Our pipe shop lifts flanged pipe spools from a conveyor to machines around it by hand and hoist. We want a floor-mounted six-axis handling robot with a double gripper. We will run and repair it ourselves.

1. Payload: 80 kg at the tool flange, gripper included. It carries two 30 kg spools at once.
2. Reach: 2.7 m from the vertical axis to the wrist centre. It must turn through at least 300° about the vertical.
3. Speed: at least 80°/s on the three large axes and 150°/s on the wrist axes.
4. Spools: 133 mm tube, flanges up to 250 mm across, at least 250 mm clear between flanges. A held spool must resist 900 N pulling it out of the claw.
5. If power fails or an air hose bursts, the arm stays where it is and no spool drops.
6. If any axis overruns its range, damage must stay in cheap parts that our fitters can change.
7. The foot stands on an 800 × 600 mm plinth. Robot and gripper together weigh under 800 kg, for our hoist.
8. The gripper must come off a standard flange, ISO 9409-1-80-6-M8.
9. The control cabinet is bought separately. Its cables end in rectangular industrial plugs, size 24 B for power and 16 B for signals. Drives run on 400 V; air is 6 bar in 8 mm hose.
10. Cables and hoses stay clear of the spools in every position.
11. The air carries scale dust and oil mist.
12. We buy wearing parts from stock, and a motor change must not lose the other axes' positions.
13. A middle-priced machine; about 100 a year.
14. The maker is a general machine works. It can cut and harden gears but can't finish the hardened flanks, and it can't pay for tooling that needs thousands of pieces.

## Design

**What loads the arm**

The payload weighs 80 × 9.81 = 785 N. With two spools its centre lies 195 mm beyond the flange, so 445 mm from the wrist centre and about 2.75 m from the shoulder at full stretch. There it asks 785 × 2.75 = 2,160 N m of the shoulder. With the arm's own weight, I estimate 5,870 N m.

**Decisions**

1. **Arm lengths.** The shoulder sits 400 mm out from the waist axis and 600 mm up. The lower arm is 1,060 mm long. The wrist centre lies 1,210 mm out from the elbow and 295 mm above it, which leaves room for the elbow drive under the wrist motors.

2. **A gas balancer carries half the shoulder's load.** A 35 N m motor through 200:1 at 80% gives 5,600 N m, which is less than 5,870. A counterweight 0.4 m behind the shoulder would need 2,900 / (9.81 × 0.4) = 740 kg, nearly the whole mass limit. A pulling cylinder on a nitrogen accumulator weighs 16 kg. With the shoulder at 85° it pulls about 11 kN at a lever of 264 mm, or 2,900 N m. It is shortest with the arm upright, so it pulls the arm back from either side.

3. **Hollow main joints, one design for three axes.** A motor on the joint's axis would block the cable way. Each main motor therefore stands 120 mm off the axis and drives a hollow cycloidal reducer through a 20:100 spur pair. A steel sleeve leaves an 82 mm bore for cables. The pinion has its own 6009 bearing beside the teeth, which spares the motor shaft most of the bending from the tooth load. The waist and shoulder reducers are 40:1, the elbow's 32:1. The reducer's main bearings are the joint's bearings. Twelve M16 screws on a 240 mm circle hold each link: 12 × 80 kN × 0.15 × 0.12 m = 17,000 N m by friction, against a peak of 11,000.

4. **Wrist motors at the elbow.** Three 8 kg motors at the wrist would add about 24 × 9.81 × 1.1 = 260 N m to both elbow and shoulder. At the back of the elbow gearbox their middles lie only about 75 mm ahead of the elbow axis. Two nested tubes and a centre shaft carry their motion forward, and the reducers sit at the wrist, so the bend tube carries only about 1,100 / 67 = 16 N m at peak. The price is a differential: turning one wrist axis moves the next, and the controller must correct for it.

5. **Drives against needs.**

| Axis | Need | Rated | Top speed |
|---|---|---|---|
| Waist | acceleration only | 3,000 N m (7,500 peak) | 100°/s |
| Shoulder | 5,870 − 2,900 = 2,970 N m | 5,600 N m | 90°/s |
| Elbow | payload 785 × 1.69 = 1,330 N m; wrist about 590 | 3,800 N m | 110°/s |
| Roll, bend | payload 785 × 0.445 = 349 N m | 480 N m | 170°/s |
| Twist | one spool, 30 × 9.81 × 0.158 = 46 N m | 310 N m | 250°/s |

   The elbow has 1,880 N m left for the forearm and its drives, most of whose mass lies close to the axis. At 90°/s the shoulder motor turns at its limit of 3,000 rpm, twice its rated speed, so the full rated torque is there only up to 45°/s.

6. **Cast links.** At 100 a year sand patterns pay and dies don't. The moving links are A356 aluminium, but for the ductile iron wrist head; steel of equal wall would weigh 2.9 times as much. The base is ductile iron, where mass does no harm to the drives. The lower arm is a closed box, 272 × 176 mm with walls of 10 to 13 mm at mid-length. Even the shoulder's full 11,000 N m gives only about 15 MPa there. The forearm tube tapers from 154 to 140 mm with 9 mm walls and sees about 11 MPa at its root at rest.

7. **Stops that are spent and renewed.** Rigid stops would pass a runaway's blow into the castings. On shoulder and elbow, soft aluminium slugs are caught 1° past each limit. They bear the drive's peak torque unharmed: 44 kN on 751 mm² is 59 MPa at the shoulder, and 37.5 kN on 427 mm² is 88 MPa at the elbow, while the metal flows at 110 MPa or more. In a runaway they crush by an estimated 21 mm. At the waist, a 45 mm mild steel pin bends instead.

8. **Two claws at right angles.** They hold the spools 316 mm apart, so 250 mm flanges pass with 66 mm between them. One claw can point down while the other holds its spool clear. Each has a fixed and a pivoted pair of fingers. A 63 mm cylinder gives 1,870 N at 6 bar, about 1,750 after friction; levers of 60 and 91 mm make that 1,150 N at the pads. The pads close 30° past the tube's middle, so a pull of roughly 1,100 N is needed to force the claw open.

**Making**

- *Housings:* sand-cast with 1° of draft and 4 mm of stock, then milled at the joints. Cores form the gear rooms and cable ways.
- *Spur gears:* 16MnCr5, hobbed with stock on the flanks and case-hardened. Their pitch lines run at 6 to 12 m/s, so the flanks need ISO 1328 grade 6. Honing is sent out.
- *The forearm's nested shafts:* 42CrMo4, turned, with induction-hardened lands where the lip seals run.
- *Gripper frame:* S235 plate and bar, TIG welded. The lever fingers are 42CrMo4.
- *Flat covers and panels:* laser-cut, with no dies.
- *Bought:* motors with brakes and absolute encoders, reducers, mitre gears, bearings, seals, balancer, cylinders and valves.

**Cables and air**

The 24 B and 16 B sockets and the 8 mm air fitting sit on a panel at the back of the base. The harness rises through the waist, loops outside the turret, enters the shoulder on its axis and climbs inside the lower arm. At the waist, 170° over 0.86 m of free cable is 198° a metre either way, which calls for torsion cable. Split clamps close round the laid harness, so it can be changed without threading it through them. The gripper's hoses are clipped along the forearm, with a separate loop of 540 to 600 mm for each wrist axis. A board in the base keeps the encoders' turn counts from a cell, and a notch on each link marks zero for resetting a changed motor.

**Assembly**

1. Fit the waist drive and stop lug to the turret, set it on the base and screw it on from below.
2. Fit the shoulder drive, then the lower arm, through its open hub.
3. Hang the elbow housing with its drive and stop on the upper hub.
4. Pin on the balancer.
5. Build the nested shafts into the forearm, screw it to the gearbox and add the wrist motors.
6. Build the wrist, setting mitre backlash with shims.
7. Fit the gripper frame, claws and valves.
8. Lay the harness, close clamps from the base outward, then fit the covers.

**Check against the brief**

The model doesn't yet have the hard stop on bend that is called for below.

| Need | Verdict |
|---|---|
| 80 kg payload | Static torques lie within the drives' ratings; the reducers' tilting loads and the arm at full speed are to be tested. Two spools and an estimated 17 kg gripper make 77 kg |
| 2.7 m reach | Met with the shoulder at its 85° limit: 400 + 1,060 × sin 85° + 1,245 = 2,701 mm. With a lower arm of 1,050 mm it would be 9 mm short |
| 300° of turn | Met, 340° |
| Speeds | The slowest axes are geared for 90°/s and 170°/s. Lifting the full load at full reach and 80°/s asks 2,970 × 1.40 / 0.8 = 5.2 kW of the shoulder's 5.5 kW motor, so this is to be tested |
| Spool size | Met: the fingers take up about 111 mm, over their screw heads, of the 250 mm between flanges. But the open claw passes the 133 mm tube with only about 7 mm to spare, so the approach must be accurate |
| 900 N pull | About 1,100 N, to be tested |
| Power or hose failure | Spring-applied brakes on all motors, valves that keep their position, and a check valve on each cylinder; to be tested. The shoulder brake must hold 5,870 / 200 = 29 N m if the balancer loses its gas; the motor's order doesn't name a brake torque yet and must |
| Overrun | To be tested on the three large axes; **missed on bend**, which has only a software limit, a few degrees short of where the fork strikes the wrist head. Before release, bend needs a hard stop with a renewable soft slug or pin, its size to be worked out from the axis's peak torque and runaway energy; this adds weight at the wrist and costs bend part of its range. Roll and twist need none: their 2 × 180° = 360° is a full circle, so an overrun brings them to no new position and tears only hoses, sensor leads and clips |
| Plinth | Met: the foot is 700 × 500 mm; the sockets stand about 21 mm past its rear edge |
| Under 800 kg | Estimated at 620 to 700 kg, to be weighed |
| Tool flange, plugs, air | Met. The flange's 110 mm rim is no standard seat, so its front 10 mm are turned down to the standard's 100 mm, and the zero notch lies behind the step. On the 80 mm circle the counterbores for the M10 screws that hold the flange would leave only 1.25 mm to that edge; on 75 mm they leave 3.75 mm, and the twist reducer is ordered with threads to match |
| Cables clear of spools | To be tested over the whole range |
| Dust and oil mist | Lip seals, O-rings and covers; to be tested. The encoder board is still open to what comes down the waist's cable way: it needs a cover or a protective coating, which isn't in the model yet |
| Stock wearing parts, kept positions | Met for seals, bearings and bushes; the slugs and stop pin are simple turned parts. Missed for the elbow and twist reducers, whose dowel holes and threads are made to order: either they change to stock types, or the buyer must agree to keep a spare of each. Each motor has its own encoder |
| Price | Not costed; this needs quotes for the castings and bought parts before release |

**Weak spots**

- One of the elbow stop's two 16 mm dowels sits in a slot, so in one direction the other takes about the whole estimated 92 kN and sees 92,000 / 201 = 460 MPa of shear. Whether the pin and its hole in the reducer's flange bear that unharmed must be worked out before release.
- The twist shaft runs at 1,960 rpm, two thirds of its whirling speed of about 2,900. That spares a steady bearing but leaves no room for more speed.
- The waist reducer's screws are reached from below, so changing it means craning the robot off its plinth. The buyer, whose fitters would do it, has yet to be asked whether that suits them; if not, the joint must be made to unscrew from above.
- Reducers and motors are drawn to the sizes of their class. The chosen types must be checked for tilting load and fit before patterns are made.

design.py (build123d, millimetres) builds the pieces and their assembly, and ends with product, the parts list, where each made piece names the folder of its shop programs. Part 1 of 4:

FILE: design.py
"""Six-axis handling robot, 80 kg payload and 2.7 m reach, with a double gripper for pipe spools."""
import math
from functools import cache, wraps

from build123d import *


# ---- Axes
SHOULDER_X, SHOULDER_Z = 400, 600
ARM_LENGTH, FOREARM_RISE, WRIST_X, FLANGE_X = 1060, 295, 1210, 250
POSE = {"A1": 0, "A2": -5, "A3": 10.5, "A4": 15, "A5": 62, "A6": -40}
LIMITS = {"A1": (-170, 170), "A2": (-60, 85), "A3": (-80, 70), "A4": (-180, 180), "A5": (-115, 115), "A6": (-180, 180)}

# ---- Shop sizes
DRAFT, STOCK, LEAD_IN, EDGE = 1, 4, 0.8, 0.5
BREAK = 0.4  # the open edges of milled faces are broken by this much, at 45 degrees
SLIP, EASY, PUSH, SEAT, TIGHT = 0.04, 0.16, 0.01, 0.012, 0.03  # off a small and a large spigot and a keyed seat; on a bearing's seat; on a pressed gear's seat
PITCH = {3: 0.5, 4: 0.7, 5: 0.8, 6: 1, 8: 1.25, 10: 1.5, 12: 1.75, 16: 2}
TAP_DRILL = {3: 2.5, 4: 3.3, 5: 4.2, 6: 5, 8: 6.8, 10: 8.5, 12: 10.2, 16: 14}
CLEAR = {3: 3.4, 4: 4.5, 5: 5.5, 6: 6.6, 8: 9, 10: 11, 12: 13.5, 16: 17.5, 20: 22}
HEAD = {3: (5.5, 2.5), 4: (7, 3), 5: (8.5, 4), 6: (10, 5), 8: (13, 6), 10: (16, 8), 12: (18, 10), 16: (24, 14)}  # ISO 4762: head, key
KEYS = {4: (4, 16, 2.5), 5: (5, 16, 3), 6: (6, 20, 3.5), 10: (8, 32, 5), 12: (8, 28, 5), 16: (7, 45, 4.7)}  # DIN 6885 by width: height, length, depth in the shaft
BEARINGS = {"6822": (110, 140, 16), "6011": (55, 90, 18), "6009": (45, 75, 16), "6909": (45, 68, 12), "6908": (40, 62, 12),
            "6807": (35, 47, 7), "6002": (15, 32, 9), "6001": (12, 28, 8)}  # bore, outside, width
SEALS = {90: (110, 12), 58: (80, 8), 55: (90, 8), 45: (62, 7), 40: (55, 7), 35: (47, 7), 18: (26, 6)}  # lip seals by shaft: outside, width
CIRCLIPS = {12: (11.5, 1.1, 1, 1.8), 40: (37.5, 1.85, 1.75, 4.4), 55: (52, 2.15, 2, 5.4),  # DIN 471 and 472 by seat: the groove's diameter and width,
            32: (33.7, 1.3, 1.2, 3.1), 62: (65, 2.15, 2, 5.5), 90: (93.5, 3.15, 3, 5.6)}  # the ring's thickness and mean breadth
O_RINGS = {340: (335, 3, -6), 130: (127, 2, -3.2), 100: (97, 2, -4), 90: (87, 2, -10),  # by pilot: bore, cord, place
           114.3: (124, 3, 0.8), 95: (100, 3, 0.8), 80: (113, 3, 0.8)}  # these three lie in the face round their pilot
FACE_GROOVE = (3.969, 2.3)  # squeezes a 3 mm cord by 23%
END_WASHERS = {4: (4.3, 16, 1.5), 6: (6.4, 25, 2), 16: (17.5, 56, 5)}  # by screw
CAPTIVE_WASHERS = {8: (16, 2), 10: (20, 2), 16: (28, 2.5)}  # by screw
DOWELS = {6: 12, 8: 16, 10: 24, 16: 40}  # length by diameter
DOWEL_PLAY, DOWEL_TRAVEL = 0.02, 0.5  # a dowel's free end: across its hole or slot; each way along the slot
DOWEL_END = 0.25  # room at each end of a dowel that is shut in, which takes up the length tolerance of ISO 2338
ZERO_MARK = (8, 8, 4)  # a notch's width, length and depth; at an axis's zero, a gauge blade drops into those of both links
SHEET, PLATE = 3.04, 6.35
GEAR_GRADE = 6  # ISO 1328; the spur gears run at 6 to 12 m/s, so their flanks are honed after hardening

# ---- Main joint, the same on A1, A2 and A3: z = 0 is the housing's face, +z points to the link on the carrier
CASE_D, CASE_T, CASE_PILOT, CASE_BODY_D, CASE_DEPTH, CASE_PCD = 420, 35, 340, 320, 50, 385
CARRIER_D, CARRIER_Z, CARRIER_PCD, LINK_Z, LINK_WALL, LINK_HOLE = 300, 55, 240, 50, 25, 140
HOUSING_DEPTH, GEAR_ROOM, BOSS_Z, NECK_D, NECK_BORE, MOTOR_OFFSET = 105, 92, 150, 140, BEARINGS["6009"][1], 120
MAIN_MODULE, MAIN_TEETH, WHEEL_Z, WHEEL_PCD = 2, (20, 100), (-81, -58), 140
MAIN_REDUCTION = {"A1": 40, "A2": 40, "A3": 32}  # 200, 200 and 160 with the spur pair
SLEEVE_D, SLEEVE_BORE, SLEEVE_PCD, SLEEVE_FLANGE, HOLLOW_D = 90, 82, 110, 6, 96
WHEEL_BEARING_Z, FLOAT = -114, 1  # a floating outer ring has that much room to its shoulder
ADAPTER_T, ADAPTER_PCD, ADAPTER_PILOT = 25, 96, 80
MAIN_MOTOR = dict(side=180, flange=20, pilot=114.3, pcd=200, screw=12, shaft=35, reach=60, key=10, key_at=36, end=8, cap=100, socket=26)
WRIST_MOTOR = dict(side=110, flange=12, pilot=95, pcd=130, screw=8, shaft=19, reach=55, key=6, key_at=22, end=6, cap=76, socket=20)
MOTORS = {"waist": (MAIN_MOTOR, 280), "arm": (MAIN_MOTOR, 350), "wrist": (WRIST_MOTOR, 250)}  # frame, length
MOTOR_CAP, MOTOR_COLLAR, PINION_HUB = 40, 6, 36
MOTOR_EYES, EYE_BOLT = {"waist": (45, 105), "arm": (0, 135)}, (20, 6, 36, 13)  # angle from the sockets, way from the flange; DIN 580 M8: collar and eye, collar's height, ring, thread
SHOULDER_MOTOR_ANGLE = 55  # below the level, forward

# ---- Base
WAIST_Z = 345
BASE_TOP = WAIST_Z - LINK_Z
BASE_R, BASE_WALL = (238, 205), 12
FOOT = (700, 500, 22)  # 500 wide to suit the mill
FLOOR_HOLES = [(i * x, j * y) for x, y in ((310, 170), (235, 212)) for i in (1, -1) for j in (1, -1)]
FLOOR_DOWELS = [(190, 232), (-190, -232)]
LIFT_HOLES = [(i * 190, j * 195) for i in (1, -1) for j in (1, -1)]  # M16, for the four swivel eyes that the robot is craned by
FIXTURE_HOLES = [(i * x, j * 232) for x in (140, 285) for i in (1, -1) for j in (1, -1)]
BOX_X, BOX_HALF, BOX_TOP, PANEL_Z, PANEL_FOOT = -335, 125, 240, 132, FOOT[2] + 2
PANEL, PANEL_WINDOW = (232, 196), (190, 154)
PANEL_HOLES = [(x, y) for x in (-106, 106) for y in (-80, 0, 80)]
POWER_AT, SIGNAL_AT, AIR_AT, EARTH_AT, BOARD_AT = (-40, 50), (-42, -12), (-81, -60), (-28, -62), (54, 0)  # on the panel
SOCKETS = {"power": (POWER_AT, 108, 130), "signal": (SIGNAL_AT, 82, 103)}  # EN 175301-801 housings, sizes 24 B and 16 B: place, cut-out's length, between the screws
SOCKET_WIDTH, SOCKET_ROWS, MODULE_PITCH = 35, 32, 14.7  # across the cut-out and the screws; from one module to the next
EARTH_BAR, EARTH_WAYS, EARTH_PITCH, EARTH_BAR_HOLES = (80, 10, 12), 9, 6.5, [(-35, 0), (35, 0)]
BOARD, BOARD_HOLES, BOARD_POST = (76, 130, 1.6), [(x, y) for x in (-33, 33) for y in (-60, 0, 60)], 10
CELL_AT, CELL_HOLES = (0, 45), [(-23.24, 6), (23.24, -6)]  # AA cell holder
STOP_R, STOP_Z, STOP_POST, LUG = 265, 160, 86, (104, 90, 31.75)
LUG_HOLES, LUG_SUNK, LUG_GRIP, LUG_NOSE = [(-38, 0), (38, 0)], 8, 30, (48, 30, 22)  # the nose's width at its root and its tip, and the tip's length
LUG_THREAD, POINTER_HOLES = 34, [(-14, 40), (14, 40), (0, 72)]
# The lug meets the buffer at 171 degrees. At full speed (2.6 kJ) the soft pin bends 32 degrees at 46 kN, half of what lug and screws bear, and is then renewed.
STOP_PIN, BUFFER = (45, 70, 87), (32, 52, 28)  # diameter, length in and over the post; bore, outside, length

# ---- Turret
CHEEK_R, FACE_Y = 220, 155
CHEEK_Y = FACE_Y - HOUSING_DEPTH
CHEEK_HOLLOW_Y = 116  # the inner side of the wall that carries the shoulder's stop block
TURRET_BACK, TURRET_HALF, WELL_R, WELL_BACK, LEDGE = -310, 166, 136, -255, (210, 352, 18)
TIE_HOLES = [(-240, 400, -167, 167, 19), (-20, 545, -170.5, 170.5, 38), (173, 648, CHEEK_Y, FACE_Y - 2, 54)]  # x, z, both mouths, depth
HORN, HORN_R, HORN_Y = (-358, 592), 36, 256
HORN_WALL, HORN_END = 16, 54
BACK_SKIN, BACK_RIMS = 20, (14, 50)  # what the recess leaves of the back wall
WAIST_ROOM, WAIST_WALL = 150, 13  # the radius of the waist's grease room round its gears; the wall that shuts it off from the open tail
TURRET_EYES = [(HORN[0], 50, HORN[1] + HORN_R - 4.5), (SHOULDER_X - 60, FACE_Y - 20, SHOULDER_Z + 206)]  # M12, to lift the turret onto the base

# ---- Lower arm and balancer
ARM_Y, HUB_R, BEAM_HALF, ARM_WALL = (207, 387), (198, 180), (143, 136, 141), 12
HUB_WINDOW, HUB_COVER_D, HUB_COVER_PCD = 306, 346, 328
CRANK, CRANK_R, CRANK_T = 275, 40, 36
EYE_D, EYE_BORE, EYE_W, PIN_SPIGOT, PIN_COLLAR = 40, 44, 40, (35, 15), (62, 6)  # 11 kN tilt the collar with 290 N m; its M16 holds it down to 900
PIN_HEAD = PIN_COLLAR[1] + EYE_W + 1
# One degree past each end of A2 and A3, a soft aluminium slug is caught between the lower arm and a block on the housing. It bears the drive's peak torque (44 and 38 kN) unharmed.
# At full speed and load, with rotor and gravity (2.0 and 1.35 kJ), it is crushed by 21 mm (5 and 6 degrees) and then renewed. Its 138 and 92 kN leave arm and block well under their yield.
ARM_STOPS = {"A2": (250, -128, 18), "A3": (200, 0, 41)}  # the slugs' radius; the block's angle, forward from the upright; degrees from its middle to that of a slug that touches it
SLUGS, SLUG_FLOOR = {"A2": (33, 70), "A3": (26, 55)}, 14  # diameter, length; what is left under the screw's head
# A2: the slugs stand on lugs of the arm, and the block is cast on the turret
ARM_LUG, STOP_WIDTH, STOP_HEIGHT, STOP_GAP = 75, 46, 45, 5  # a lug's length; its seat's width and height; its gap to the turret
LUG_WEB, STOP_PEDESTAL = 40, (72, 96)
# A3: the slugs stand on a steel block that is dowelled to the reducer's flange beside the hub, and meet pads where the beam leaves the hub
ELBOW_STOP_SIDES, ELBOW_STOP_T, ELBOW_SLUG_Z = (16, -19), 50, 34  # the block's sides, from a slug's axis; its height; the slugs over its foot
STOP_PAD = (150, 60, 38, 10)  # length, width, thickness, and its shift toward the hub
BARREL_D, BARREL_L, ROD_D, ROD_L, ACCUMULATOR = 60, 445, 28, 427, (245, 96, 128)  # accumulator: along, above, diameter

# ---- Elbow and forearm
ELBOW_R, GEARBOX_X, GEARBOX_HALF, GEARBOX_Z = 211, (200, 305), 122, (-85, 442)
WRIST_MODULE = 2
WRIST_DRIVES = {"A4": ((60, 80), 40, 60, 259), "A5": ((-60, 80), 40, 60, 239), "A6": ((-54, -72), 36, 54, 218)}  # motor y and z, teeth, wheel x
WHEEL_FACE, GEARBOX_WALLS, OIL_ROOM = 16, (15, 24), (218, 258, 49)  # rear and front wall
ROLL_BEARING_X, BEND_BEARING_X, TWIST_BEARING_X = 326, 273, 207  # the three shafts' rear bearings
ROOT_D, ROOT_T, ROOT_PCD, ROOT_PILOT, ROOT_X = 238, 18, 208, 140, 298
TUBE_D, TUBE_WALL, NOSE_D, NOSE_T, NOSE_X, NOSE_PCD, NOSE_PILOT = (154, 140), 9, 190, 18, 885, 170, 130
NOSE_WALL, NOSE_SEAL_X, NOSE_ROOM, NOSE_PORT_X = (815, 832), 822, 96, 844  # the wall and seal that close the roll reducer's grease room
VALVE_X, VALVE_Z, VALVE_PLATE = 540, 92, (220, 100)
VALVE_PADS, MANIFOLD_AT, MANIFOLD_HOLES = [(-95, 0), (60, 0)], (-20, 0), [(-45, 0), (45, 0)]
AIR_UNITS, AIR_UNIT_HOLES = [(258, -8), (258, 108)], [(-27, -27), (27, 27)]

# ---- Wrist
ROLL_CASE, ROLL_CARRIER, ROLL_PCD = (205, 60), (165, 70), 146  # diameter, length
HEAD_X = NOSE_X + ROLL_CARRIER[1] - WRIST_X
HEAD_FLANGE, HEAD_NECK, HEAD_Y = (180, 15), (118, 100), (-90, 92)
BEND_CASE, BEND_PILOT, BEND_PCD, BEND_CARRIER_D = (176, 35), 130, 158, 136
DRUM_R, DRUM_BORE, DRUM_Y, DRUM_PCD, BEND_COVER_T = 112, 182, (-160, -95), 203, 17
BRIDGE_X, BRIDGE_HALF, BRIDGE_Y = (105, 166), 70, 97
TWIST_X, TWIST_CASE, TWIST_PILOT, TWIST_PCD = 188, (156, 22), 100, 138
FLANGE_D, FLANGE_T, FLANGE_PCD, FLANGE_RECESS = 110, 24, 80, 50  # ISO 9409-1-80-6-M8
FLANGE_SEAT, FLANGE_SCREW_PCD = (100, 10), 75  # the standard's outer seat: diameter, length; the screws that hold the flange lie clear of its edge
MITRES = {"bend": (3, 30, 40, 34, 75), "twist": (2, 20, 12, 14, 32)}  # module, teeth, bore, front and back from the apex
MITRE_KEYS, MITRE_HUBS, MITRE_SHIMS, END_SHIM = {"bend": 12, "twist": 4}, {"bend": 58, "twist": 26}, {"bend": (40, 50, 3), "twist": (12, 18, 3)}, (40, 50, 1)
MITRE_SEATS = {size: MITRES[size][4] + MITRE_SHIMS[size][2] for size in MITRES}  # from the apex to what the shims lie on; they set the backlash
SPUR_MODULE, SPUR_TEETH, SPUR_Y = 1.5, 45, (120, 138)
IDLER_X = SPUR_MODULE * SPUR_TEETH
LAY_X = 2 * IDLER_X
GEAR_ARM_Y, GEAR_FLOOR_Y = 142, 117
GEAR_ARM = [(0, 0, 51), (LAY_X + 14, -51, 17), (LAY_X, 0, 49), (LAY_X + 14, 51, 17)]
GEAR_ARM_HOLES = [(LAY_X + x, y) for x in (-16, 16) for y in (-52, 52)]
GEAR_COVER_HOLES = [(-44.5, 0), (LAY_X + 43.5, 0), *((x, s * y) for x, y in ((0, 44.5), (IDLER_X, 49), (LAY_X, 58)) for s in (1, -1))]
CARTRIDGE_D, CARTRIDGE_Y, CROSS_BEARINGS = 45, (32, 118), (MITRE_SEATS["twist"], 103)
QUILL_PCD, QUILL_END = 83, -70
WRIST_REDUCTION = {"A4": 67, "A5": 67, "A6": 47}  # 100, 100 and 70 with the spur pairs

# ---- Gripper: in a claw, x runs from the ridge down the roof plate and z stands square to it
# The gripper is 17 kg of the robot's 80, and each claw is rated for a 30 kg spool of 133 mm tube. Both pads close 30 degrees past the spool's middle,
# so that it takes 1,100 N, without friction, to pull it out at 6 bar.
FRAME_W, FRAME_T, FRAME_HALF = 101.6, 12.7, 110
ROOF_L = FRAME_HALF / math.cos(math.radians(45))
CLAW_W, POST_X, POST_T, PALM_Z, PALM_T, PALM_X, FINGER_T = 76.2, 128, 19.05, 100, 15.88, (-28, 154), 9.53
CYLINDER_Z, CYLINDER, CYLINDER_HOLES, STROKE = 48, (75.5, 74, 82), 56.5, 25  # ISO 21287, 63 x 25: side, body, over the rod
PIVOT, TAIL, KNEE = (-13, PALM_Z + PALM_T / 2), (6, CYLINDER_Z), (-45, 140)
FINGER_HOLES, PIVOT_BUSH = [(x, PIVOT[1]) for x in (72, 130)], (10, 12, 8)
ROLLER, ROLLER_STUD = (9, 16, 11), (6, 8, 8)  # cam follower KR 16; its stud's diameter, plain length and threaded length
PAD, FIXED_PAD, LEVER_PAD = (20, 9, 5), ((103, 218), 210), ((-53, 211), -13)  # a pad's middle and the way it looks
CROSSHEAD, CROSSHEAD_SINK, FINGER_PLAY = (25.4, 22.225), 11, 0.25
CLIP_SIZES = {"wrist": 17, "tool": 15}
CLAMP_SIZES, CLAMP, CLAMP_EYE, CLAMP_HOLES = {"trunk": 28, "arm": 23}, (59, 30, 45), 21, [(-20, 0), (20, 0)]  # DIN 3015-1, group 4, with its cover plate
BRACKET, BRACKET_RISE, BRACKET_SHIFT, BRACKET_HOLES = (56, 32, 4.76), 121, 12, [(21, -17), (21, 17)]  # width, foot, thickness
X, Y, Z = Vector(1, 0, 0), Vector(0, 1, 0), Vector(0, 0, 1)


# ================================================================ sketches
def on(origin, z, x):
    return Plane(origin, x_dir=x, z_dir=z)


def under(plane, z=0):
    """The plane at z, looking the other way."""
    return on(plane.offset(z).origin, -plane.z_dir, plane.x_dir)


def polar(r, angle):
    return r * math.cos(math.radians(angle)), r * math.sin(math.radians(angle))


def mirrored(spot):
    """Where a spot lies for the plane that looks the other way."""
    return spot[0], -spot[1]


def ring(d, count, start=0):
    return [polar(d / 2, start + 360 * k / count) for k in range(count)]


def box(w, h, r=0, at=(0, 0)):
    return [(at[0] + i * w / 2, at[1] + j * h / 2, r) for i, j in ((-1, -1), (1, -1), (1, 1), (-1, 1))]


def closed(corners):
    """A face from corners, each one point, two (a chamfer) or three (an arc), joined by lines."""
    points, edges = [p for corner in corners for p in corner], []
    if sum(a.cross(b).Z for a, b in zip(points, points[1:] + points[:1])) < 0:
        corners = [corner[::-1] for corner in corners[::-1]]
    for this, following in zip(corners, corners[1:] + corners[:1]):
        if len(this) > 1:
            edges.append(Edge.make_three_point_arc(*this) if len(this) == 3 else Edge.make_line(*this))
        if (following[0] - this[-1]).length > 1e-6:
            edges.append(Edge.make_line(this[-1], following[0]))
    assert Face(Wire(edges)).normal_at().Z > 0
    return Face(Wire(edges))


def outline(points):
    """A polygon of (x, y) or (x, y, r): r rounds that corner, -r chamfers it."""
    corners = []
    for before, (x, y, *r), after in zip(points[-1:] + points[:-1], points, points[1:] + points[:1]):
        p, r = Vector(x, y), r[0] if r else 0
        a, b = (Vector(*before[:2]) - p).normalized(), (Vector(*after[:2]) - p).normalized()
        half = math.radians(a.get_angle(b)) / 2
        if r > 0:
            corners.append([p + a * (r / math.tan(half)), p + (a + b).normalized() * (r / math.sin(half) - r), p + b * (r / math.tan(half))])
        else:
            corners.append([p - a * r, p - b * r] if r else [p])
    return closed(corners)


def belt(circles):
    """The outline of a belt laid anticlockwise round circles (x, y, r); it passes inside those with a negative r."""
    normals, corners = [], []
    for (x0, y0, r0), (x1, y1, r1) in zip(circles, circles[1:] + circles[:1]):
        normals.append(math.degrees(math.atan2(y1 - y0, x1 - x0) - math.acos((r0 - r1) / math.hypot(x1 - x0, y1 - y0))))
    for (x, y, r), a, b in zip(circles, normals[-1:] + normals[:-1], normals):
        sweep = (b - a) % 360 if r > 0 else -((a - b) % 360)
        corners.append([Vector(x, y) + Vector(polar(r, a + sweep * f)) for f in ((0, 0.5, 1) if r else (0,))])
    return closed(corners)


def disc(d, at=(0, 0)):
    return Pos(*at) * Face(Wire.make_circle(d / 2))


def flank(module, teeth, r, backlash):
    """Half the angle of an involute tooth (20 degrees) at radius r."""
    pitch, pressure = module * teeth / 2, math.radians(20)
    here = math.acos(min(pitch * math.cos(pressure) / r, 1))
    return math.degrees((math.pi * module / 2 - backlash) / (2 * pitch) + math.tan(pressure) - pressure - math.tan(here) + here)


# ================================================================ features
WORK, FEATURES = [], {}  # what the machines do to the piece in hand, and to each finished one


def piece(make):
    """Builds a piece once, and keeps with it the list of its machined features for its cam.py."""
    @cache
    @wraps(make)
    def built(*sizes):
        WORK.clear()
        part = make(*sizes)
        FEATURES[id(part)] = list(WORK)
        return part
    return built


def features(part, *kinds):
    return [f for f in FEATURES[id(part)] if f["kind"] in kinds]


def slab(sketch, plane, z0, z1, draft=0, edge=0, mode=Mode.ADD):
    """Extrudes a sketch from z0 to z1 of a plane; it narrows by the draft, and its far edge is rounded."""
    with BuildPart(mode=Mode.PRIVATE) as block:
        extrude(sketch, abs(z1 - z0), taper=draft)
        if edge:
            fillet(block.faces().sort_by(Axis.Z)[-1].edges(), edge)
    add(plane.offset(z0) * (block.part if z1 > z0 else block.part.mirror(Plane.XY)), mode=mode)


def revolved(points, plane=Plane.XY, mode=Mode.ADD):
    """Revolves an outline of (r, z) about the plane's normal."""
    revolve(on(plane.origin, -plane.y_dir, plane.x_dir) * outline(points), Axis(plane.origin, plane.z_dir), mode=mode)


def rod(d, z0, z1, plane=Plane.XY, spots=((0, 0),), mode=Mode.ADD):
    with Locations(*[plane.location * Pos(x, y, (z0 + z1) / 2) for x, y in spots]):
        Cylinder(d / 2, abs(z1 - z0), mode=mode)


def cast_disc(d, z0, z1, plane):
    """A disc that stands across a level parting, with draft on both faces."""
    r, lean = d / 2 + 1, d / 2 * math.tan(math.radians(DRAFT))
    with BuildPart(mode=Mode.PRIVATE) as plate:
        rod(d, z0 - 5, z1 + 5, plane)
        slab(outline([(z0 - lean, 0), (z0, -r), (z1, -r), (z1 + lean, 0), (z1, r), (z0, r)]), on(plane.origin, plane.z_dir.cross(Z), plane.z_dir), -r, r, mode=Mode.INTERSECT)
    add(plate.part)


def lathe_outline(start, outside, inside):
    """The (r, z) corners of a stepped body, with its edges broken, but for those of circlip grooves."""
    def stairs(steps):
        return [p for (d, z), z0 in zip(steps, [start] + [s[1] for s in steps]) for p in ((d / 2, z0), (d / 2, z))]
    plain, points = stairs(outside) + stairs(inside or [(0, outside[-1][1])])[::-1], []
    grooves = {p for a, b in zip(plain, plain[1:]) for p in (a, b) if (2 * a[0], round(abs(a[1] - b[1]), 2)) in [c[:2] for c in CIRCLIPS.values()]}
    for a, p, b in zip(plain[-1:] + plain[:-1], plain, plain[1:] + plain[:1]):
        convex = (p[0] - a[0]) * (b[1] - p[1]) > (p[1] - a[1]) * (b[0] - p[0])
        if convex and p[0] and not {a, b} & grooves and min(math.dist(a, p), math.dist(b, p)) > 1.1:
            points += [tuple(u + (v - u) * EDGE / math.dist(p, q) for u, v in zip(p, q)) for q in (a, b)]
        else:
            points.append(p)
    return points


def turned(start, outside, inside=()):
    """A turned body along z from start: steps of (diameter, to z) outside and inside."""
    revolved(lathe_outline(start, outside, inside))
    WORK.append(dict(kind="turn", start=start, outside=outside, inside=inside))


def blank(sketch, thickness, *holes):
    """A flat piece cut from sheet."""
    sketch = Face(sketch.outer_wire(), [h.outer_wire() for h in holes])
    extrude(sketch, thickness, dir=Z)
    WORK.append(dict(kind="blank", sketch=sketch, thickness=thickness))


def faced(plane, sketch, inner=0, stock=STOCK + 3):
    """Mills away what stands over the plane inside the sketch; inner is the diameter of a hollow in its middle."""
    slab(sketch, plane, 0, stock, mode=Mode.SUBTRACT)
    WORK.append(dict(kind="face", plane=plane, sketch=sketch, inner=inner, stock=stock))


def broken_rim(plane):
    """Chamfers the round outer edge of the face that lies on the plane."""
    rim = edges().filter_by(GeomType.CIRCLE).filter_by(lambda e: (e.arc_center - plane.origin).length < 0.01).group_by(SortBy.RADIUS, tol_digits=2)[-1]
    chamfer(rim, BREAK)
    WORK.append(dict(kind="rim", plane=plane, d=2 * rim[0].radius))


def back_faced(plane, depth, inner, outer, width=8):
    """Faces the far side of a flange for its screw heads."""
    revolved(box((outer - inner) / 2 + 5, width, at=((outer + inner) / 4 + 2.5, -depth - width / 2)), plane, Mode.SUBTRACT)
    WORK.append(dict(kind="back face", plane=plane, depth=depth, inner=inner, outer=outer, width=width))


def bored(plane, d, depth, cored=0, spots=((0, 0),), fit=True, above=0):
    """A round seat with a lead-in, or (no fit) a plain recess or spot face; cored is the hole that is there before."""
    rod(d, -depth, above, plane, spots, Mode.SUBTRACT)
    if fit:
        with Locations(*[plane.location * Pos(x, y, -LEAD_IN / 2) for x, y in spots]):
            Cone(d / 2, d / 2 + LEAD_IN, LEAD_IN, mode=Mode.SUBTRACT)
    WORK.append(dict(kind="bore", plane=plane, d=d, depth=depth, cored=cored, spots=spots, fit=fit, above=above))


def pocket(plane, sketch, depth, cutter, fit=False):
    slab(sketch, plane, -depth, 0, mode=Mode.SUBTRACT)
    WORK.append(dict(kind="pocket", plane=plane, sketch=sketch, depth=depth, cutter=cutter, fit=fit))


def drilled(plane, spots, d, depth, ream=False, blind=False):
    rod(d, -depth, 0, plane, spots, Mode.SUBTRACT)
    if ream and blind:
        rod(d - 0.2, -depth - 1, 0, plane, spots, Mode.SUBTRACT)
    WORK.append(dict(kind="hole", plane=plane, spots=spots, d=d, depth=depth, ream=ream, blind=blind))


def broken_mouths(plane, spots, d, size=BREAK):
    """Countersinks holes that stay open."""
    with Locations(*[plane.location * Pos(x, y, -size / 2) for x, y in spots]):
        Cone(d / 2, d / 2 + size, size, mode=Mode.SUBTRACT)
    WORK.append(dict(kind="countersink", plane=plane, spots=spots, d=d, size=size))


def counterbored(plane, spots, screw, depth, sink):
    drilled(plane, spots, CLEAR[screw], depth)
    bored(plane, HEAD[screw][0] + 1.5, sink, CLEAR[screw], spots, fit=False)


def tapped(plane, spots, d, depth, through=0, pitch=None):
    """Threads of that depth; the tap drill goes three pitches deeper, or through a wall of that thickness."""
    core, pitch = (d - pitch, pitch) if pitch else (TAP_DRILL[d], PITCH[d])
    rod(d, -depth, 0, plane, spots, Mode.SUBTRACT)
    if through != depth:
        rod(core, -(through + 4 * pitch if through else depth + 3 * pitch), 0, plane, spots, Mode.SUBTRACT)
    WORK.append(dict(kind="thread", plane=plane, spots=spots, d=d, depth=depth, through=through, pitch=pitch, core=core, male=False))


def stud(plane, d, length, pitch=None):
    rod(d, -length, 0, plane)
    WORK.append(dict(kind="thread", plane=plane, spots=[(0, 0)], d=d, depth=length, pitch=pitch or PITCH[d], male=True))


def sealed_pilot(d, play=SLIP, end=0):
    """Steps of a pilot, with the groove for its O-ring."""
    bore, cord, z = O_RINGS[d]
    return [(d - play, end + z - 0.67 * cord), (bore, end + z + 0.67 * cord), (d - play, end)]


def grooved(d, z, end):
    """Steps of a seat with the groove for a circlip, which starts at z."""
    groove, width, *_ = CIRCLIPS[round(d)]
    return [(d, z), (groove, z + width), (d, end)]


def circlip_groove(plane, seat):
    """A circlip's groove in a bore, milled upward from the plane."""
    d, width, *_ = CIRCLIPS[seat]
    rod(d, 0, width, plane, mode=Mode.SUBTRACT)
    WORK.append(dict(kind="undercut", plane=plane, d=d, width=width))


def dowel_hole(plane, spot, d, slip=False):
    drilled(plane, [spot], d + DOWEL_PLAY * slip, DOWELS[d] / 2 + 1, ream=True, blind=True)


def carrier_hole(plane, spot, d):
    drilled(plane, [spot], d + DOWEL_PLAY, DOWELS[d] / 2 + DOWEL_END, ream=True)


def dowel_slot(plane, spot, d, pilot=(0, 0), spare=1):
    """Points at the joint's pilot, so that the dowel sets only the angle."""
    along = (Vector(spot) - Vector(pilot)).normalized() * DOWEL_TRAVEL
    pocket(plane, belt([(end.X, end.Y, (d + DOWEL_PLAY) / 2) for end in (Vector(spot) - along, Vector(spot) + along)]), DOWELS[d] / 2 + spare, d - 0.4, fit=True)


def zero_mark(face, toward, r):
    width, length, depth = ZERO_MARK
    pocket(on(face.origin, face.z_dir, toward), belt([(r - depth + width / 2, 0, width / 2), (r + width / 2, 0, width / 2)]), length, 6.35)


def seal_groove(plane, pilot):
    """The groove for the O-ring in the face round a pilot."""
    d, (width, depth) = sum(O_RINGS[pilot][:2]), FACE_GROOVE
    revolved(box(width, depth, at=(d / 2, -depth / 2)), plane, Mode.SUBTRACT)
    WORK.append(dict(kind="groove", plane=plane, d=d, width=width, depth=depth))


def grease_port(plane, wall, spots=((0, 0),), above=3):
    bored(plane, 18, 0, spots=spots, fit=False, above=above)
    tapped(plane, spots, 10, 10, wall, pitch=1)


def key_plane(d, z):
    return on((d / 2, 0, z), X, Z)


def key_outline(width, play=0):
    half = (KEYS[width][1] - width) / 2
    return belt([(-half - play, 0, width / 2), (half + play, 0, width / 2)])


def key_seat(d, z, width):
    pocket(key_plane(d, z).offset(1), key_outline(width, 0.1), KEYS[width][2] + 1, width - 0.8)


def keyway(d, width, z0, z1):
    to = d / 2 + KEYS[width][0] - KEYS[width][2] + 0.3
    slab(outline(box(to, width, at=(to / 2, 0))), Plane.XY, z0, z1, mode=Mode.SUBTRACT)
    WORK.append(dict(kind="keyway", width=width, to=to, z0=z0, z1=z1))


def toothed(module, teeth, z0, z1):
    """Sets a rim of spur teeth on a turned body; a tooth stands on +x."""
    pitch, backlash = module * teeth / 2, 0.05 * module
    root, corners = pitch - 1.25 * module, []
    radii = (max(pitch * math.cos(math.radians(20)), pitch - 0.95 * module), pitch, pitch + module)
    side = [(r, flank(module, teeth, r, backlash)) for r in radii]
    foot = min(side[0][1] + math.degrees(0.2 * module / root), 170 / teeth)
    for k in range(teeth):
        at = 360 * k / teeth
        corners += [[Vector(polar(root, at - foot))], [Vector(polar(r, at - a)) for r, a in side],
                    [Vector(polar(r, at + a)) for r, a in side[::-1]], [Vector(polar(root, at + foot))]]
    rim = Face(closed(corners).outer_wire(), [Wire.make_circle(rim_d(module, teeth) / 2 - 1)])
    extrude(Pos(0, 0, z0) * rim, z1 - z0, dir=Z)
    WORK.append(dict(kind="teeth", module=module, teeth=teeth, z0=z0, z1=z1, backlash=backlash))


def rim_d(module, teeth):
    return module * (teeth - 2.75)


def tip_d(module, teeth):
    return module * (teeth + 2)


# ================================================================ planes, each in its own link's frame
SIDE = on((0, 0, 0), Y, X)  # sketches on it have their y along -z
WAIST = on((0, 0, WAIST_Z), -Z, -X)
SHOULDER = on((SHOULDER_X, FACE_Y, SHOULDER_Z), Y, X.rotate(Axis.Y, SHOULDER_MOTOR_ANGLE))
ELBOW = on((0, FACE_Y, 0), Y, -X)
HUBS = [on((0, FACE_Y, z), Y, X) for z in (0, ARM_LENGTH)]
ALONG = on((0, 0, 0), X, Y)
GEARBOX = on((0, 0, FOREARM_RISE), X, Y)
PANEL_FACE = on((BOX_X, 0, PANEL_Z), -X, -Y)
HORN_FACE, CRANK_FACE = on((HORN[0], HORN_Y, HORN[1]), Y, X), on((-CRANK, HORN_Y, 0), Y, X)
LUG_FACE = on((-STOP_R, 0, WAIST_Z), -Z, Y)
VALVE_FACE = on((VALVE_X, 0, VALVE_Z), Z, X)
AIR_FACES = [on((x, -GEARBOX_HALF + 2, z), -Y, Z) for x, z in AIR_UNITS]
MOTOR_FACES = {axis: on((GEARBOX_X[0], at[0], FOREARM_RISE + at[1]), -X, Z if at[1] > 0 else -Y) for axis, (at, *_) in WRIST_DRIVES.items()}
GREASE_PORTS = {"A1": [polar(112, 140), polar(112, 220)], "A2": [polar(140, 170), polar(140, 65)], "A3": [polar(140, 205), polar(140, 65)]}
VENT_HOLES = ring(340, 8, 22.5)
STOP_SCREW = on((STOP_R + STOP_POST / 2 - 2, 0, STOP_Z - 35), X, Y)
SKIRT_PORT = on((-38, 6 - CHEEK_R, WAIST_Z + 22), -Y, X)  # drains the waist, between two of its reducer's screws
ZEROS = {"A2": Z.rotate(Axis.Y, 62), "A3": Z.rotate(Axis.Y, -60)}  # where the zero marks lie
NOSE_PORTS = [on((NOSE_PORT_X, 0, (TUBE_D[1] / 2 - 1.5) * side), Z * side, X) for side in (1, -1)]  # the roll reducer's vent and drain
ROLL_INLET = on((ROLL_CASE[0] / 2 - 1, 0, 18), X, Z)
ELBOW_STOP_HOLES, ELBOW_STOP_DOWELS = ring(CASE_PCD, 16)[3:6], [polar(197, 90 + side * 29) for side in (1, -1)]  # the dowels take the blow, and three case screws hold the block down
CASE_DOWEL, CARRIER_DOWEL, BEND_DOWEL = polar(CASE_PCD / 2, 11.25), (CARRIER_PCD / 2, 0), (56, 0)
DRUM_DOWEL = polar(DRUM_PCD / 2, 18)
HEAD_VENT, HEAD_DRAIN = on((27, 17, 64), Z, X), on((0, 62, -58), -Z, X)
FORK_PORTS = [on((BRIDGE_X[1] - 1, -105, 0), X, Y), on((LAY_X + 8, 44, BRIDGE_HALF - 1), Z, X)]
GEAR_ARM_PORTS = [on((1.5 * IDLER_X, 61 * side, 32), Y * side, X) for side in (1, -1)]
GEARBOX_SIDE, GEARBOX_PORTS = on((252, GEARBOX_HALF - 1, 0), Y, Z), [(375, 0), (265, 0), (190, 0)]  # fill, oil level and drain
GEARBOX_WINDOWS = [(58, 0), (118, 0)]  # the dry pocket's core stands in these
BASE_EARTH = on((-62, -62, WAIST_Z - CARRIER_Z - LINK_WALL), -Z, -X)
ARM_EARTH = on((64, FACE_Y + CARRIER_Z + LINK_WALL, 60), Y, Z)
# The cable bracket: its heel, with x along the foot. Clamps: the middle, with x across the cable. Clips: the screw, with x toward the cable
BASE_BRACKET = on((-100, 0, WAIST_Z - CARRIER_Z - LINK_WALL), -Z, X)  # its clamp faces the panel's window
BRACKET_LEG = on((0, BRACKET_SHIFT, BRACKET_RISE), -X, Z)
TURRET_CLAMP = on((-8, -153, 604), Z, X)
ADAPTER_CLAMP = on((-MAIN_MOTOR["side"] / 2, 0, CLAMP[1] / 2 + 1), -X, Y)
VALVE_CLIP = on((-62, -41, PLATE), Z, -Y)
HUB_CLAMPS = [on((0, FACE_Y + CARRIER_Z + LINK_WALL, z), Y, X) for z in (94, ARM_LENGTH - 94)]  # on posts, facing the hubs' windows
ELBOW_CLIP = on((45, CHEEK_Y - 40, 125), -Y, -X)
SHELF_CLIP = on((165, 3 - GEARBOX_HALF, -121), -Y, -Z.rotate(Axis.Y, -45))
FOREARM_CLIP, NECK_CLIP, FORK_CLIP = on((600, 0, -84), -Z, -Y), on((-186, 0, -68), -Z, -Y), on((BRIDGE_X[1] - 2, -110, -60), X, -Z)
TOOL_CLIP = on((0, -90, FRAME_T), Z, X)
CARRIER_SPOTS = [polar(r, a + k) for a in (90, 210, 330) for r, k in ((56, -18), (56, 0), (56, 18), (38, -14), (38, 14))]
FLANGE_SCREWS, FLANGE_DOWEL, TWIST_DOWEL = [polar(FLANGE_SCREW_PCD / 2, a) for a in (30, 150, 210, 330)], [polar(FLANGE_PCD / 2, 90)], (0, -FLANGE_PCD / 2)


# ================================================================ main joints
def neck_of(joint):
    return under(on(joint.from_local_coords((MOTOR_OFFSET, 0, 0)), joint.z_dir, joint.x_dir), -BOSS_Z)


def cast_bosses(joint):
    """The stepped boss round the cable way, and the motor's neck."""
    top, foot = -BOSS_Z - STOCK, -GEAR_ROOM - 2
    revolved([(0, foot), (101, foot), (100, -124, 5), (82, -125, 3), (80, top), (0, top)], joint)
    revolved([(0, STOCK), (NECK_D / 2, STOCK), (NECK_D / 2 + 2, -BOSS_Z - foot), (0, -BOSS_Z - foot)], neck_of(joint))


def cast_stop_block():
    """The shoulder's block stands on a pedestal; each flank is square to the slug that meets it."""
    (r, angle, lead), length = ARM_STOPS["A2"], SLUGS["A2"][1]
    face = on(SHOULDER.origin, Y, Z.rotate(Axis.Y, angle))
    side = [Vector(r + reach, -length / 2).rotate(Axis.Z, lead) for reach in (-STOP_WIDTH / 2, STOP_WIDTH / 2 + 4)]
    slab(outline([(p.X, p.Y, 3) for p in side] + [(p.X, -p.Y, 3) for p in side[::-1]]), face, -4, STOP_HEIGHT + STOP_GAP - 2, DRAFT, edge=2)
    slab(outline(box(*STOP_PEDESTAL, 6, (r - 4, 0))), face, -12, -3, DRAFT)


def stop_faces(axis):
    """Where an axis's two slugs bear on the lower arm; z runs along the slug."""
    (r, angle, lead), length, faces = ARM_STOPS[axis], SLUGS[axis][1], []
    hub, sense, height = (HUBS[0], -1, STOP_GAP + STOP_HEIGHT / 2) if axis == "A2" else (HUBS[1], 1, CASE_T + ELBOW_SLUG_Z)
    for limit, side in zip(LIMITS[axis], (-1, 1)):
        turn = angle + sense * (limit + side * (lead + 1))
        along = X.rotate(Axis.Y, turn) * (-sense * side)
        faces.append(on(hub.origin + Y * height + Z.rotate(Axis.Y, turn) * r - along * (length / 2), along, Y))
    return faces


def elbow_stop_ends():
    """Where the slugs stand on the elbow's block; x looks away from the axis."""
    (r, _, lead), ends = ARM_STOPS["A3"], []
    for side in (1, -1):
        out, along = Y.rotate(Axis.Z, -side * lead), X.rotate(Axis.Z, -side * lead) * side
        ends.append(on(out * r - along * (SLUGS["A3"][1] / 2) + Z * ELBOW_SLUG_Z, along, out))
    return ends


def lug_top(seat):
    """The top of the lug behind a slug; x runs along the slug."""
    return on(seat.origin - Y * (STOP_HEIGHT / 2), -Y, seat.z_dir)


def core_gear_room(joint, r):
    """The room behind a main reducer, and the pinion's way into it; r is its radius behind the bolting rim."""
    rim, seat = CASE_PILOT / 2 - STOCK, BEARINGS["6822"][1] / 2 - STOCK
    step = -38 if r > rim else -CASE_DEPTH - 4
    revolved([(0, 30), (rim, 30), (rim, step, 4), (r, step, 6), (r, -GEAR_ROOM, 6), (seat, -GEAR_ROOM), (seat, WHEEL_BEARING_Z + STOCK),
              (SLEEVE_D / 2 + 4, WHEEL_BEARING_Z + STOCK), (SLEEVE_D / 2 + 4, -BOSS_Z - 30), (0, -BOSS_Z - 30)], joint, Mode.SUBTRACT)
    rod(NECK_BORE - 2 * STOCK, GEAR_ROOM - BOSS_Z - 10, 30, neck_of(joint), mode=Mode.SUBTRACT)


def machine_housing(joint, r, ports, zero):
    back, neck, seat = under(joint, -BOSS_Z), neck_of(joint), BEARINGS["6822"][1]
    faced(joint, disc(2 * r + 6), CASE_PILOT - 2 * STOCK, STOCK + 1)
    broken_rim(joint)
    bored(joint, CASE_PILOT, 14, CASE_PILOT - 2 * STOCK)
    bored(joint.offset(-GEAR_ROOM), seat, FLOAT - WHEEL_BEARING_Z - GEAR_ROOM, SLEEVE_D + 8)
    tapped(joint, ring(CASE_PCD, 16), 12, 28)
    dowel_slot(joint, CASE_DOWEL, 10)
    zero_mark(joint, zero, r - 1)
    faced(back, belt([(0, 0, 86), (MOTOR_OFFSET, 0, NECK_D / 2 + 6)]), SLEEVE_D + 8, STOCK + 1)
    bored(back, SEALS[SLEEVE_D][0], SEALS[SLEEVE_D][1] + 3, SLEEVE_D + 8)
    bored(neck, ADAPTER_PILOT, 5, NECK_BORE - 2 * STOCK)
    bored(neck.offset(-5), NECK_BORE, BOSS_Z - GEAR_ROOM - 4, NECK_BORE - 2 * STOCK)
    tapped(neck, ring(ADAPTER_PCD, 6, 30), 10, 22)
    wall = under(joint, 1 - HOUSING_DEPTH)
    bored(wall, 20, 0, spots=ports, fit=False, above=2)
    tapped(wall, ports, 10, HOUSING_DEPTH - GEAR_ROOM - 1, HOUSING_DEPTH - GEAR_ROOM - 1, pitch=1)


def machine_link(joint, r, zero):
    """The face that a main reducer's carrier is screwed to."""
    face = under(joint, LINK_Z)
    faced(face, disc(2 * r + 6), LINK_HOLE)
    broken_rim(face)
    bored(face, CARRIER_D, CARRIER_Z - LINK_Z, LINK_HOLE)
    drilled(under(joint, CARRIER_Z), ring(CARRIER_PCD, 12, 15), CLEAR[16], LINK_WALL + 3)
    dowel_slot(under(joint, CARRIER_Z), CARRIER_DOWEL, 10, spare=DOWEL_END)
    zero_mark(face, zero, r)
    bored(joint.offset(CARRIER_Z + LINK_WALL), CARRIER_PCD + 30, 0, LINK_HOLE, fit=False, above=3)


@piece
def make_main_case(elbow):
    with BuildPart() as case:
        turned(-CASE_DEPTH, [(CASE_BODY_D, -12), *sealed_pilot(CASE_PILOT, EASY), (CASE_D, CASE_T), (CASE_PILOT, LINK_Z - 4)], [(121, -40), (CARRIER_D + 0.2, LINK_Z - 4)])
        drilled(Plane.XY.offset(CASE_T), ring(CASE_PCD, 16), CLEAR[12], CASE_T)
        dowel_hole(under(Plane.XY), mirrored(CASE_DOWEL), 10)
        for at in ELBOW_STOP_DOWELS if elbow else []:
            dowel_hole(Plane.XY.offset(CASE_T), at, 16)
    return case.part


@piece
def make_main_carrier():
    with BuildPart() as carrier:
        turned(-39.9, [(CARRIER_D - EASY, CARRIER_Z)], [(120.1, 30.1), (SLEEVE_D + SLIP, CARRIER_Z)])
        tapped(Plane.XY.offset(CARRIER_Z), ring(CARRIER_PCD, 12, 15), 16, 30)
        tapped(Plane.XY.offset(CARRIER_Z), ring(SLEEVE_PCD, 4, 45), 6, 13)
        carrier_hole(Plane.XY.offset(CARRIER_Z), CARRIER_DOWEL, 10)
    return carrier.part


@piece
def make_main_input():
    with BuildPart() as shaft:
        turned(WHEEL_Z[1] - 4, [(110 - SLIP, WHEEL_Z[1]), (160, -CASE_DEPTH - 0.5), (120, 30)], [(HOLLOW_D, 30)])
        tapped(under(Plane.XY, WHEEL_Z[1]), ring(WHEEL_PCD, 8), 6, 7.5, 7.5)
    return shaft.part


@piece
def make_centre_gear():
    (z0, z1), (bore, _, width) = WHEEL_Z, BEARINGS["6822"]
    with BuildPart() as gear:
        turned(WHEEL_BEARING_Z, [(bore + SEAT, WHEEL_BEARING_Z + width), (bore + 8, z0), (rim_d(MAIN_MODULE, MAIN_TEETH[1]), z1)], [(HOLLOW_D, z1 - 5), (110, z1)])
        drilled(Plane.XY.offset(z1), ring(WHEEL_PCD, 8), CLEAR[6], z1 - z0)
        toothed(MAIN_MODULE, MAIN_TEETH[1], z0, z1)
    return gear.part


PINION_END, PINION_SINK, PINION_BEARING_Z = BOSS_Z + ADAPTER_T + WHEEL_Z[1] + 1, 9, MAIN_MOTOR["reach"] + 1  # from the motor's flange
KEYWAY_RELIEF = (43, 52, 56)  # the groove that the slotting tool runs out in: diameter, from, to


@piece
def make_main_pinion():
    """Runs in a bearing of its own beside the teeth, which keeps the tooth load off the motor's shaft."""
    shaft, reach, teeth_from, (journal, _, width) = MAIN_MOTOR["shaft"], MAIN_MOTOR["reach"], PINION_END - 25, BEARINGS["6009"]
    relief, start, stop = KEYWAY_RELIEF
    with BuildPart() as pinion:
        turned(MOTOR_COLLAR, [(54, PINION_BEARING_Z), (journal + SEAT, PINION_BEARING_Z + width), (32, teeth_from), (rim_d(MAIN_MODULE, MAIN_TEETH[0]), PINION_END)],
               [(shaft + PUSH, start), (relief, stop), (shaft + PUSH, reach + 1), (CLEAR[8], PINION_END - PINION_SINK), (15, PINION_END)])
        keyway(shaft, MAIN_MOTOR["key"], MOTOR_COLLAR, stop - 1)
        toothed(MAIN_MODULE, MAIN_TEETH[0], teeth_from, PINION_END)
    return pinion.part


@piece
def make_cable_sleeve():
    top = CARRIER_Z + SLEEVE_FLANGE
    with BuildPart() as sleeve:
        turned(1 - BOSS_Z, [*sealed_pilot(SLEEVE_D, 0, CARRIER_Z), (SLEEVE_PCD + 15, top)], [(SLEEVE_BORE, top)])
        drilled(Plane.XY.offset(top), ring(SLEEVE_PCD, 4, 45), CLEAR[6], SLEEVE_FLANGE)
    return sleeve.part


ADAPTER = box(MAIN_MOTOR["side"], MAIN_MOTOR["side"], 18)


@piece
def make_motor_adapter():
    top = Plane.XY.offset(ADAPTER_T)
    with BuildPart() as adapter:
        slab(outline(ADAPTER), Plane.XY, 0, ADAPTER_T)
        rod(ADAPTER_PILOT - SLIP, -4, 0)
        bored(top, MAIN_MOTOR["pilot"], 5)
        bored(top.offset(-5), NECK_BORE + 0.5, ADAPTER_T + 1.5, fit=False)  # the pinion's bearing passes
        counterbored(top.offset(-5), ring(ADAPTER_PCD, 6, 30), 10, ADAPTER_T - 5, 10)
        tapped(top, ring(MAIN_MOTOR["pcd"], 4, 45), 12, ADAPTER_T, ADAPTER_T)
        tapped(ADAPTER_CLAMP, CLAMP_HOLES, 6, 17)
        seal_groove(top, MAIN_MOTOR["pilot"])
        seal_groove(under(Plane.XY), ADAPTER_PILOT)
    return adapter.part


def motor_sockets(kind):
    """Mouths of a motor's angled power and encoder sockets; they look forward on the main motors and back on the wrist motors."""
    frame, length = MOTORS[kind]
    way = -1 if kind == "wrist" else 1
    return [on((frame["side"] / 2 + 24, y, z + 22 * way), Z * way, X) for y, z in ((-frame["socket"] + 4, MOTOR_CAP + 45 - length), (frame["socket"] - 4, MOTOR_CAP + 18 - length))]


def motor_eye(kind):
    angle, back = MOTOR_EYES[kind]
    return on((*polar(MAIN_MOTOR["side"] / 2 - 1, angle), -back), X.rotate(Axis.Z, angle), Z)


@piece
def make_motor(kind):
    """Servo motor: flange, ribbed stator, brake housing and encoder cap."""
    frame, length = MOTORS[kind]
    side, rear = frame["side"], MOTOR_CAP - length
    brake = rear + 0.4 * side
    with BuildPart() as motor:
        slab(outline(box(side, side, -side / 18)), Plane.XY, 0, -frame["flange"])
        slab(outline(box(side - 6, side - 6, -0.29 * side)), Plane.XY, -frame["flange"], brake)
        with Locations((0, 0, (brake - frame["flange"]) / 2)), PolarLocations(side / 2 - 3, 4), GridLocations(0, side / 8, 1, 3):
            Box(5, side / 24, -brake - frame["flange"] - 16, mode=Mode.SUBTRACT)
        slab(outline(box(side - 2, side - 2, -0.28 * side)), Plane.XY, brake, rear, edge=3)
        slab(outline(box(frame["cap"], frame["cap"], -0.25 * frame["cap"])), Plane.XY, rear, -length, edge=4)
        for spots, z, head in ((ring(0.8 * side, 4), rear, side / 18), (ring(0.8 * frame["cap"], 4, 45), 2 - length, side / 26)):  # the screws of the brake's cover and of the cap
            rod(head + 2, z - 2, z + 1, spots=spots, mode=Mode.SUBTRACT)
            rod(head, z - 2, z + 1, spots=spots)
        rod(frame["pilot"] - SLIP, 0, 4)
        if kind in MOTOR_EYES:  # the seat for its lifting eye
            rod(26, -6, 0, motor_eye(kind))
            tapped(motor_eye(kind), [(0, 0)], 8, 15)
        for mouth, d in zip(motor_sockets(kind), (frame["socket"], 18)):
            post = mouth.offset(-22).origin
            slab(outline(box(d + 2, d + 2, 4, (post.Y, post.Z))), Plane.YZ, side / 2 - 12, post.X + d / 2 + 1, edge=3)
            rod(d - 3, -22, 0, mouth)
        revolved([(0, 5), (frame["shaft"] / 2 + 3.1, 5), (frame["shaft"] / 2 + 3.1, -29.9), (side / 4 + 0.5, -29.9), (side / 4 + 0.5, brake - 0.1), (0, brake - 0.1)], mode=Mode.SUBTRACT)
        drilled(Plane.XY, ring(frame["pcd"], 4, 45), CLEAR[frame["screw"]], frame["flange"])
    return motor.part

@piece
def make_rotor(kind):
    frame, length = MOTORS[kind]
    with BuildPart() as rotor:
        turned(MOTOR_CAP - length + 0.4 * frame["side"], [(frame["side"] / 2, -30), (frame["shaft"] + 6, MOTOR_COLLAR), (frame["shaft"], frame["reach"])])
        key_seat(frame["shaft"], frame["key_at"], frame["key"])
        tapped(Plane.XY.offset(frame["reach"]), [(0, 0)], frame["end"], 2 * frame["end"] + 4)
    return rotor.part


# ================================================================ base
@cache
def base_casting(cored=True):
    (r0, r1), ceiling = BASE_R, BASE_BRACKET.origin.Z - 3
    with BuildPart() as base:
        slab(outline(box(*FOOT[:2], 50)), Plane.XY, -STOCK, FOOT[2] + 2, DRAFT, edge=4)
        revolved([(0, 10), (r0 + 8, 10), (r0 + 8, FOOT[2] + 1), (r0, FOOT[2] + 8, 10), (r1, BASE_TOP + STOCK), (0, BASE_TOP + STOCK)])
        slab(outline(box(200, 2 * BOX_HALF + 8, 8, (BOX_X + 91.5, 0))), Plane.XY, 10, BOX_TOP, DRAFT, edge=3)  # its round corners lie in the panel face's stock
        slab(outline(box(STOP_POST + 50, STOP_POST, 38, (STOP_R - 25, 0))), Plane.XY, 10, STOP_Z + 3, DRAFT)  # post of the waist stop
        for angle in (35, 145, 215, 325):  # ribs to the floor screws
            rib = on((0, 0, 0), Y.rotate(Axis.Z, angle) * -1, X.rotate(Axis.Z, angle))
            for side in (1, -1):
                with BuildPart(mode=Mode.PRIVATE) as half:
                    slab(outline([(200, 10), (375, 10), (375, 28), (200, 170)]), rib, 0, 10 * side)
                    slab(outline(box(200, 16, at=(290, 0))), Plane.XY.rotated((0, 0, angle)), 10, 170, DRAFT, mode=Mode.INTERSECT)
                add(half.part)
        if cored:
            revolved([(0, -40), (r0 - BASE_WALL + 5, -40), (r0 - BASE_WALL, FOOT[2] + 8), (r1 - BASE_WALL + 4, ceiling, 12),
                      (LINK_HOLE / 2, ceiling), (LINK_HOLE / 2, BASE_TOP + 40), (0, BASE_TOP + 40)], mode=Mode.SUBTRACT)
            slab(outline(box(*PANEL_WINDOW, 10)), PANEL_FACE, -30, 20, mode=Mode.SUBTRACT)
            slab(outline(box(2 * BOX_HALF - 22, 2 * (BOX_TOP - PANEL_Z) - 22, 10)), PANEL_FACE, -190, -20, edge=5, mode=Mode.SUBTRACT)
    return base.part


@piece
def make_base():
    floor, foot, stop = under(Plane.XY), Plane.XY.offset(FOOT[2]), on((STOP_R, 0, STOP_Z), Z, X)
    with BuildPart() as base:
        add(base_casting())
        faced(floor, outline(box(FOOT[0] + 6, FOOT[1] + 6, 50)), 2 * (BASE_R[0] - BASE_WALL))
        machine_link(WAIST, BASE_R[1], Y)
        bored(foot, 40, 0, CLEAR[20], FLOOR_HOLES, fit=False, above=3)
        drilled(floor, FLOOR_HOLES, CLEAR[20], FOOT[2] + 2)
        drilled(floor, FLOOR_DOWELS, 16, FOOT[2] + 2, ream=True)
        tapped(floor, LIFT_HOLES, 16, FOOT[2] + 2, FOOT[2] + 2)
        broken_mouths(foot, FLOOR_HOLES, CLEAR[20])
        broken_mouths(foot.offset(2), [mirrored(at) for at in FLOOR_DOWELS + LIFT_HOLES], 16)
        drilled(foot.offset(2), FIXTURE_HOLES, CLEAR[6], FOOT[2] + 2 + STOCK)
        drilled(Plane.XY.offset(BASE_TOP), VENT_HOLES, CLEAR[6], LINK_WALL + 10)
        slab(outline(box(2 * BOX_HALF + 20, BOX_TOP, at=(0, BOX_TOP / 2 + PANEL_FOOT - PANEL_Z))), PANEL_FACE, 0, 10, mode=Mode.SUBTRACT)
        land = base.faces().filter_by(PANEL_FACE).sort_by_distance(PANEL_FACE.origin)[0]
        chamfer(land.outer_wire().edges().sort_by(Axis.Z)[1:], BREAK)
        tapped(PANEL_FACE, PANEL_HOLES, 6, 12)
        bored(stop, STOP_PIN[0] + 14, 0, fit=False, above=4)
        bored(stop, STOP_PIN[0], STOP_PIN[1])
        tapped(STOP_SCREW, [(0, 0)], 8, 20, 20)
        tapped(BASE_BRACKET, BRACKET_HOLES, 8, 18)
        tapped(BASE_EARTH, [(0, 0)], 6, 12)
    return base.part


def shifted(spots, by):
    return [(x + by[0], y + by[1]) for x, y in spots]


def socket_holes(kind, at=(0, 0)):
    return [corner[:2] for corner in box(SOCKETS[kind][2], SOCKET_ROWS, at=at)]


@piece
def make_connector_panel():
    top = Plane.XY.offset(PLATE)
    with BuildPart() as panel:
        blank(outline(box(*PANEL, 8)), PLATE, *[disc(CLEAR[6], at) for at in PANEL_HOLES], *[outline(box(cut, SOCKET_WIDTH, 3, at)) for at, cut, _ in SOCKETS.values()])
        tapped(top, socket_holes("power", POWER_AT) + socket_holes("signal", SIGNAL_AT) + shifted(EARTH_BAR_HOLES, EARTH_AT), 4, PLATE, PLATE)
        tapped(top, shifted(BOARD_HOLES, BOARD_AT), 3, PLATE, PLATE)
        tapped(top, [AIR_AT], 16, PLATE, PLATE, pitch=1)
    return panel.part


@piece
def make_panel_socket(kind):
    _, cut, apart = SOCKETS[kind]
    with BuildPart() as socket:
        slab(outline(box(apart + 10, 43, 4)), Plane.XY, 0, 4)
        slab(outline(box(apart - 10, 42, 5)), Plane.XY, 4, 30)
        slab(outline(box(cut - 1, SOCKET_WIDTH - 1, 3)), Plane.XY, 0, -8)
        slab(outline(box(cut + 4, SOCKET_WIDTH, 3)), Plane.XY, 16, 30, mode=Mode.SUBTRACT)
        rod(7, -25, 25, on((0, 0, 10), Y, X), [(-apart / 4, 0), (apart / 4, 0)])  # latch pins
        drilled(Plane.XY.offset(4), socket_holes(kind), CLEAR[4], 4)
    return socket.part


@piece
def make_earth_bar():
    long, wide, high = EARTH_BAR
    ways = [((k - (EARTH_WAYS - 1) / 2) * EARTH_PITCH, 0) for k in range(EARTH_WAYS)]
    with BuildPart() as bar:
        slab(outline(box(long, wide)), Plane.XY, 0, high)
        rod(4.5, 2, high, spots=ways, mode=Mode.SUBTRACT)
        rod(5.5, 0, 3, on((0, wide / 2, high - 5), Y, X), ways)  # a clamping screw for each wire
        drilled(Plane.XY.offset(high), EARTH_BAR_HOLES, CLEAR[4], high)
    return bar.part


@piece
def make_encoder_board():
    with BuildPart() as board:
        blank(outline(box(*BOARD[:2])), BOARD[2], *[disc(3.2, at) for at in BOARD_HOLES], *[disc(2.64, at) for at in shifted(CELL_HOLES, CELL_AT)])
    return board.part


def symmetric(side):
    return outline(side + [(-x, y, r) for x, y, r in side[::-1]])


def lug_outline():
    (wide, high, _), (root, tip, long) = LUG, LUG_NOSE
    return symmetric([(wide / 2, -LUG_SUNK, -LEAD_IN), (wide / 2, LUG_GRIP + 1, 2), (root / 2, LUG_GRIP + 1, 10), (tip / 2, high - long, 10), (tip / 2, high, 3)])


@piece
def make_stop_lug():
    thick = LUG[2]
    with BuildPart() as lug:
        slab(lug_outline(), Plane.XY, 0, thick)
        seat = on((0, LUG_GRIP, thick / 2), Y, X)
        drilled(seat, LUG_HOLES, CLEAR[16], LUG_GRIP + LUG_SUNK)
        bored(seat, HEAD[16][0] + 1.5, 0, spots=LUG_HOLES, fit=False, above=10)
        tapped(Plane.XY.offset(thick), POINTER_HOLES, 5, 11)
    return lug.part


@piece
def make_lug_shield():
    """Covers the lug's screws, and points to the waist's zero."""
    wide, high, _ = LUG
    with BuildPart() as shield:
        blank(symmetric([(wide / 2 - 4, 22, 3), (wide / 2 - 4, 44, 8), (LUG_NOSE[1] / 2 - 1, high - LUG_NOSE[2], 8), (6, high, 3)]), SHEET, *[disc(CLEAR[5], at) for at in POINTER_HOLES])
    return shield.part


@piece
def make_stop_pin():
    (d, sunk, free), (neck, _, length) = STOP_PIN, BUFFER
    with BuildPart() as pin:
        turned(-sunk, [(d - EASY, free), (neck, free + length)])
    return pin.part


@piece
def make_cable_bracket():
    (wide, foot, t), top = BRACKET, BRACKET_RISE + 31
    with BuildPart() as bracket:
        slab(outline([(0, 0, 2 * t), (foot, 0), (foot, t), (t, t, t), (t, top), (0, top)]), Plane.XZ, -wide / 2, wide / 2)
        drilled(under(Plane.XY), BRACKET_HOLES, CLEAR[8], t)
        tapped(BRACKET_LEG, CLAMP_HOLES, 6, t, t)
    return bracket.part
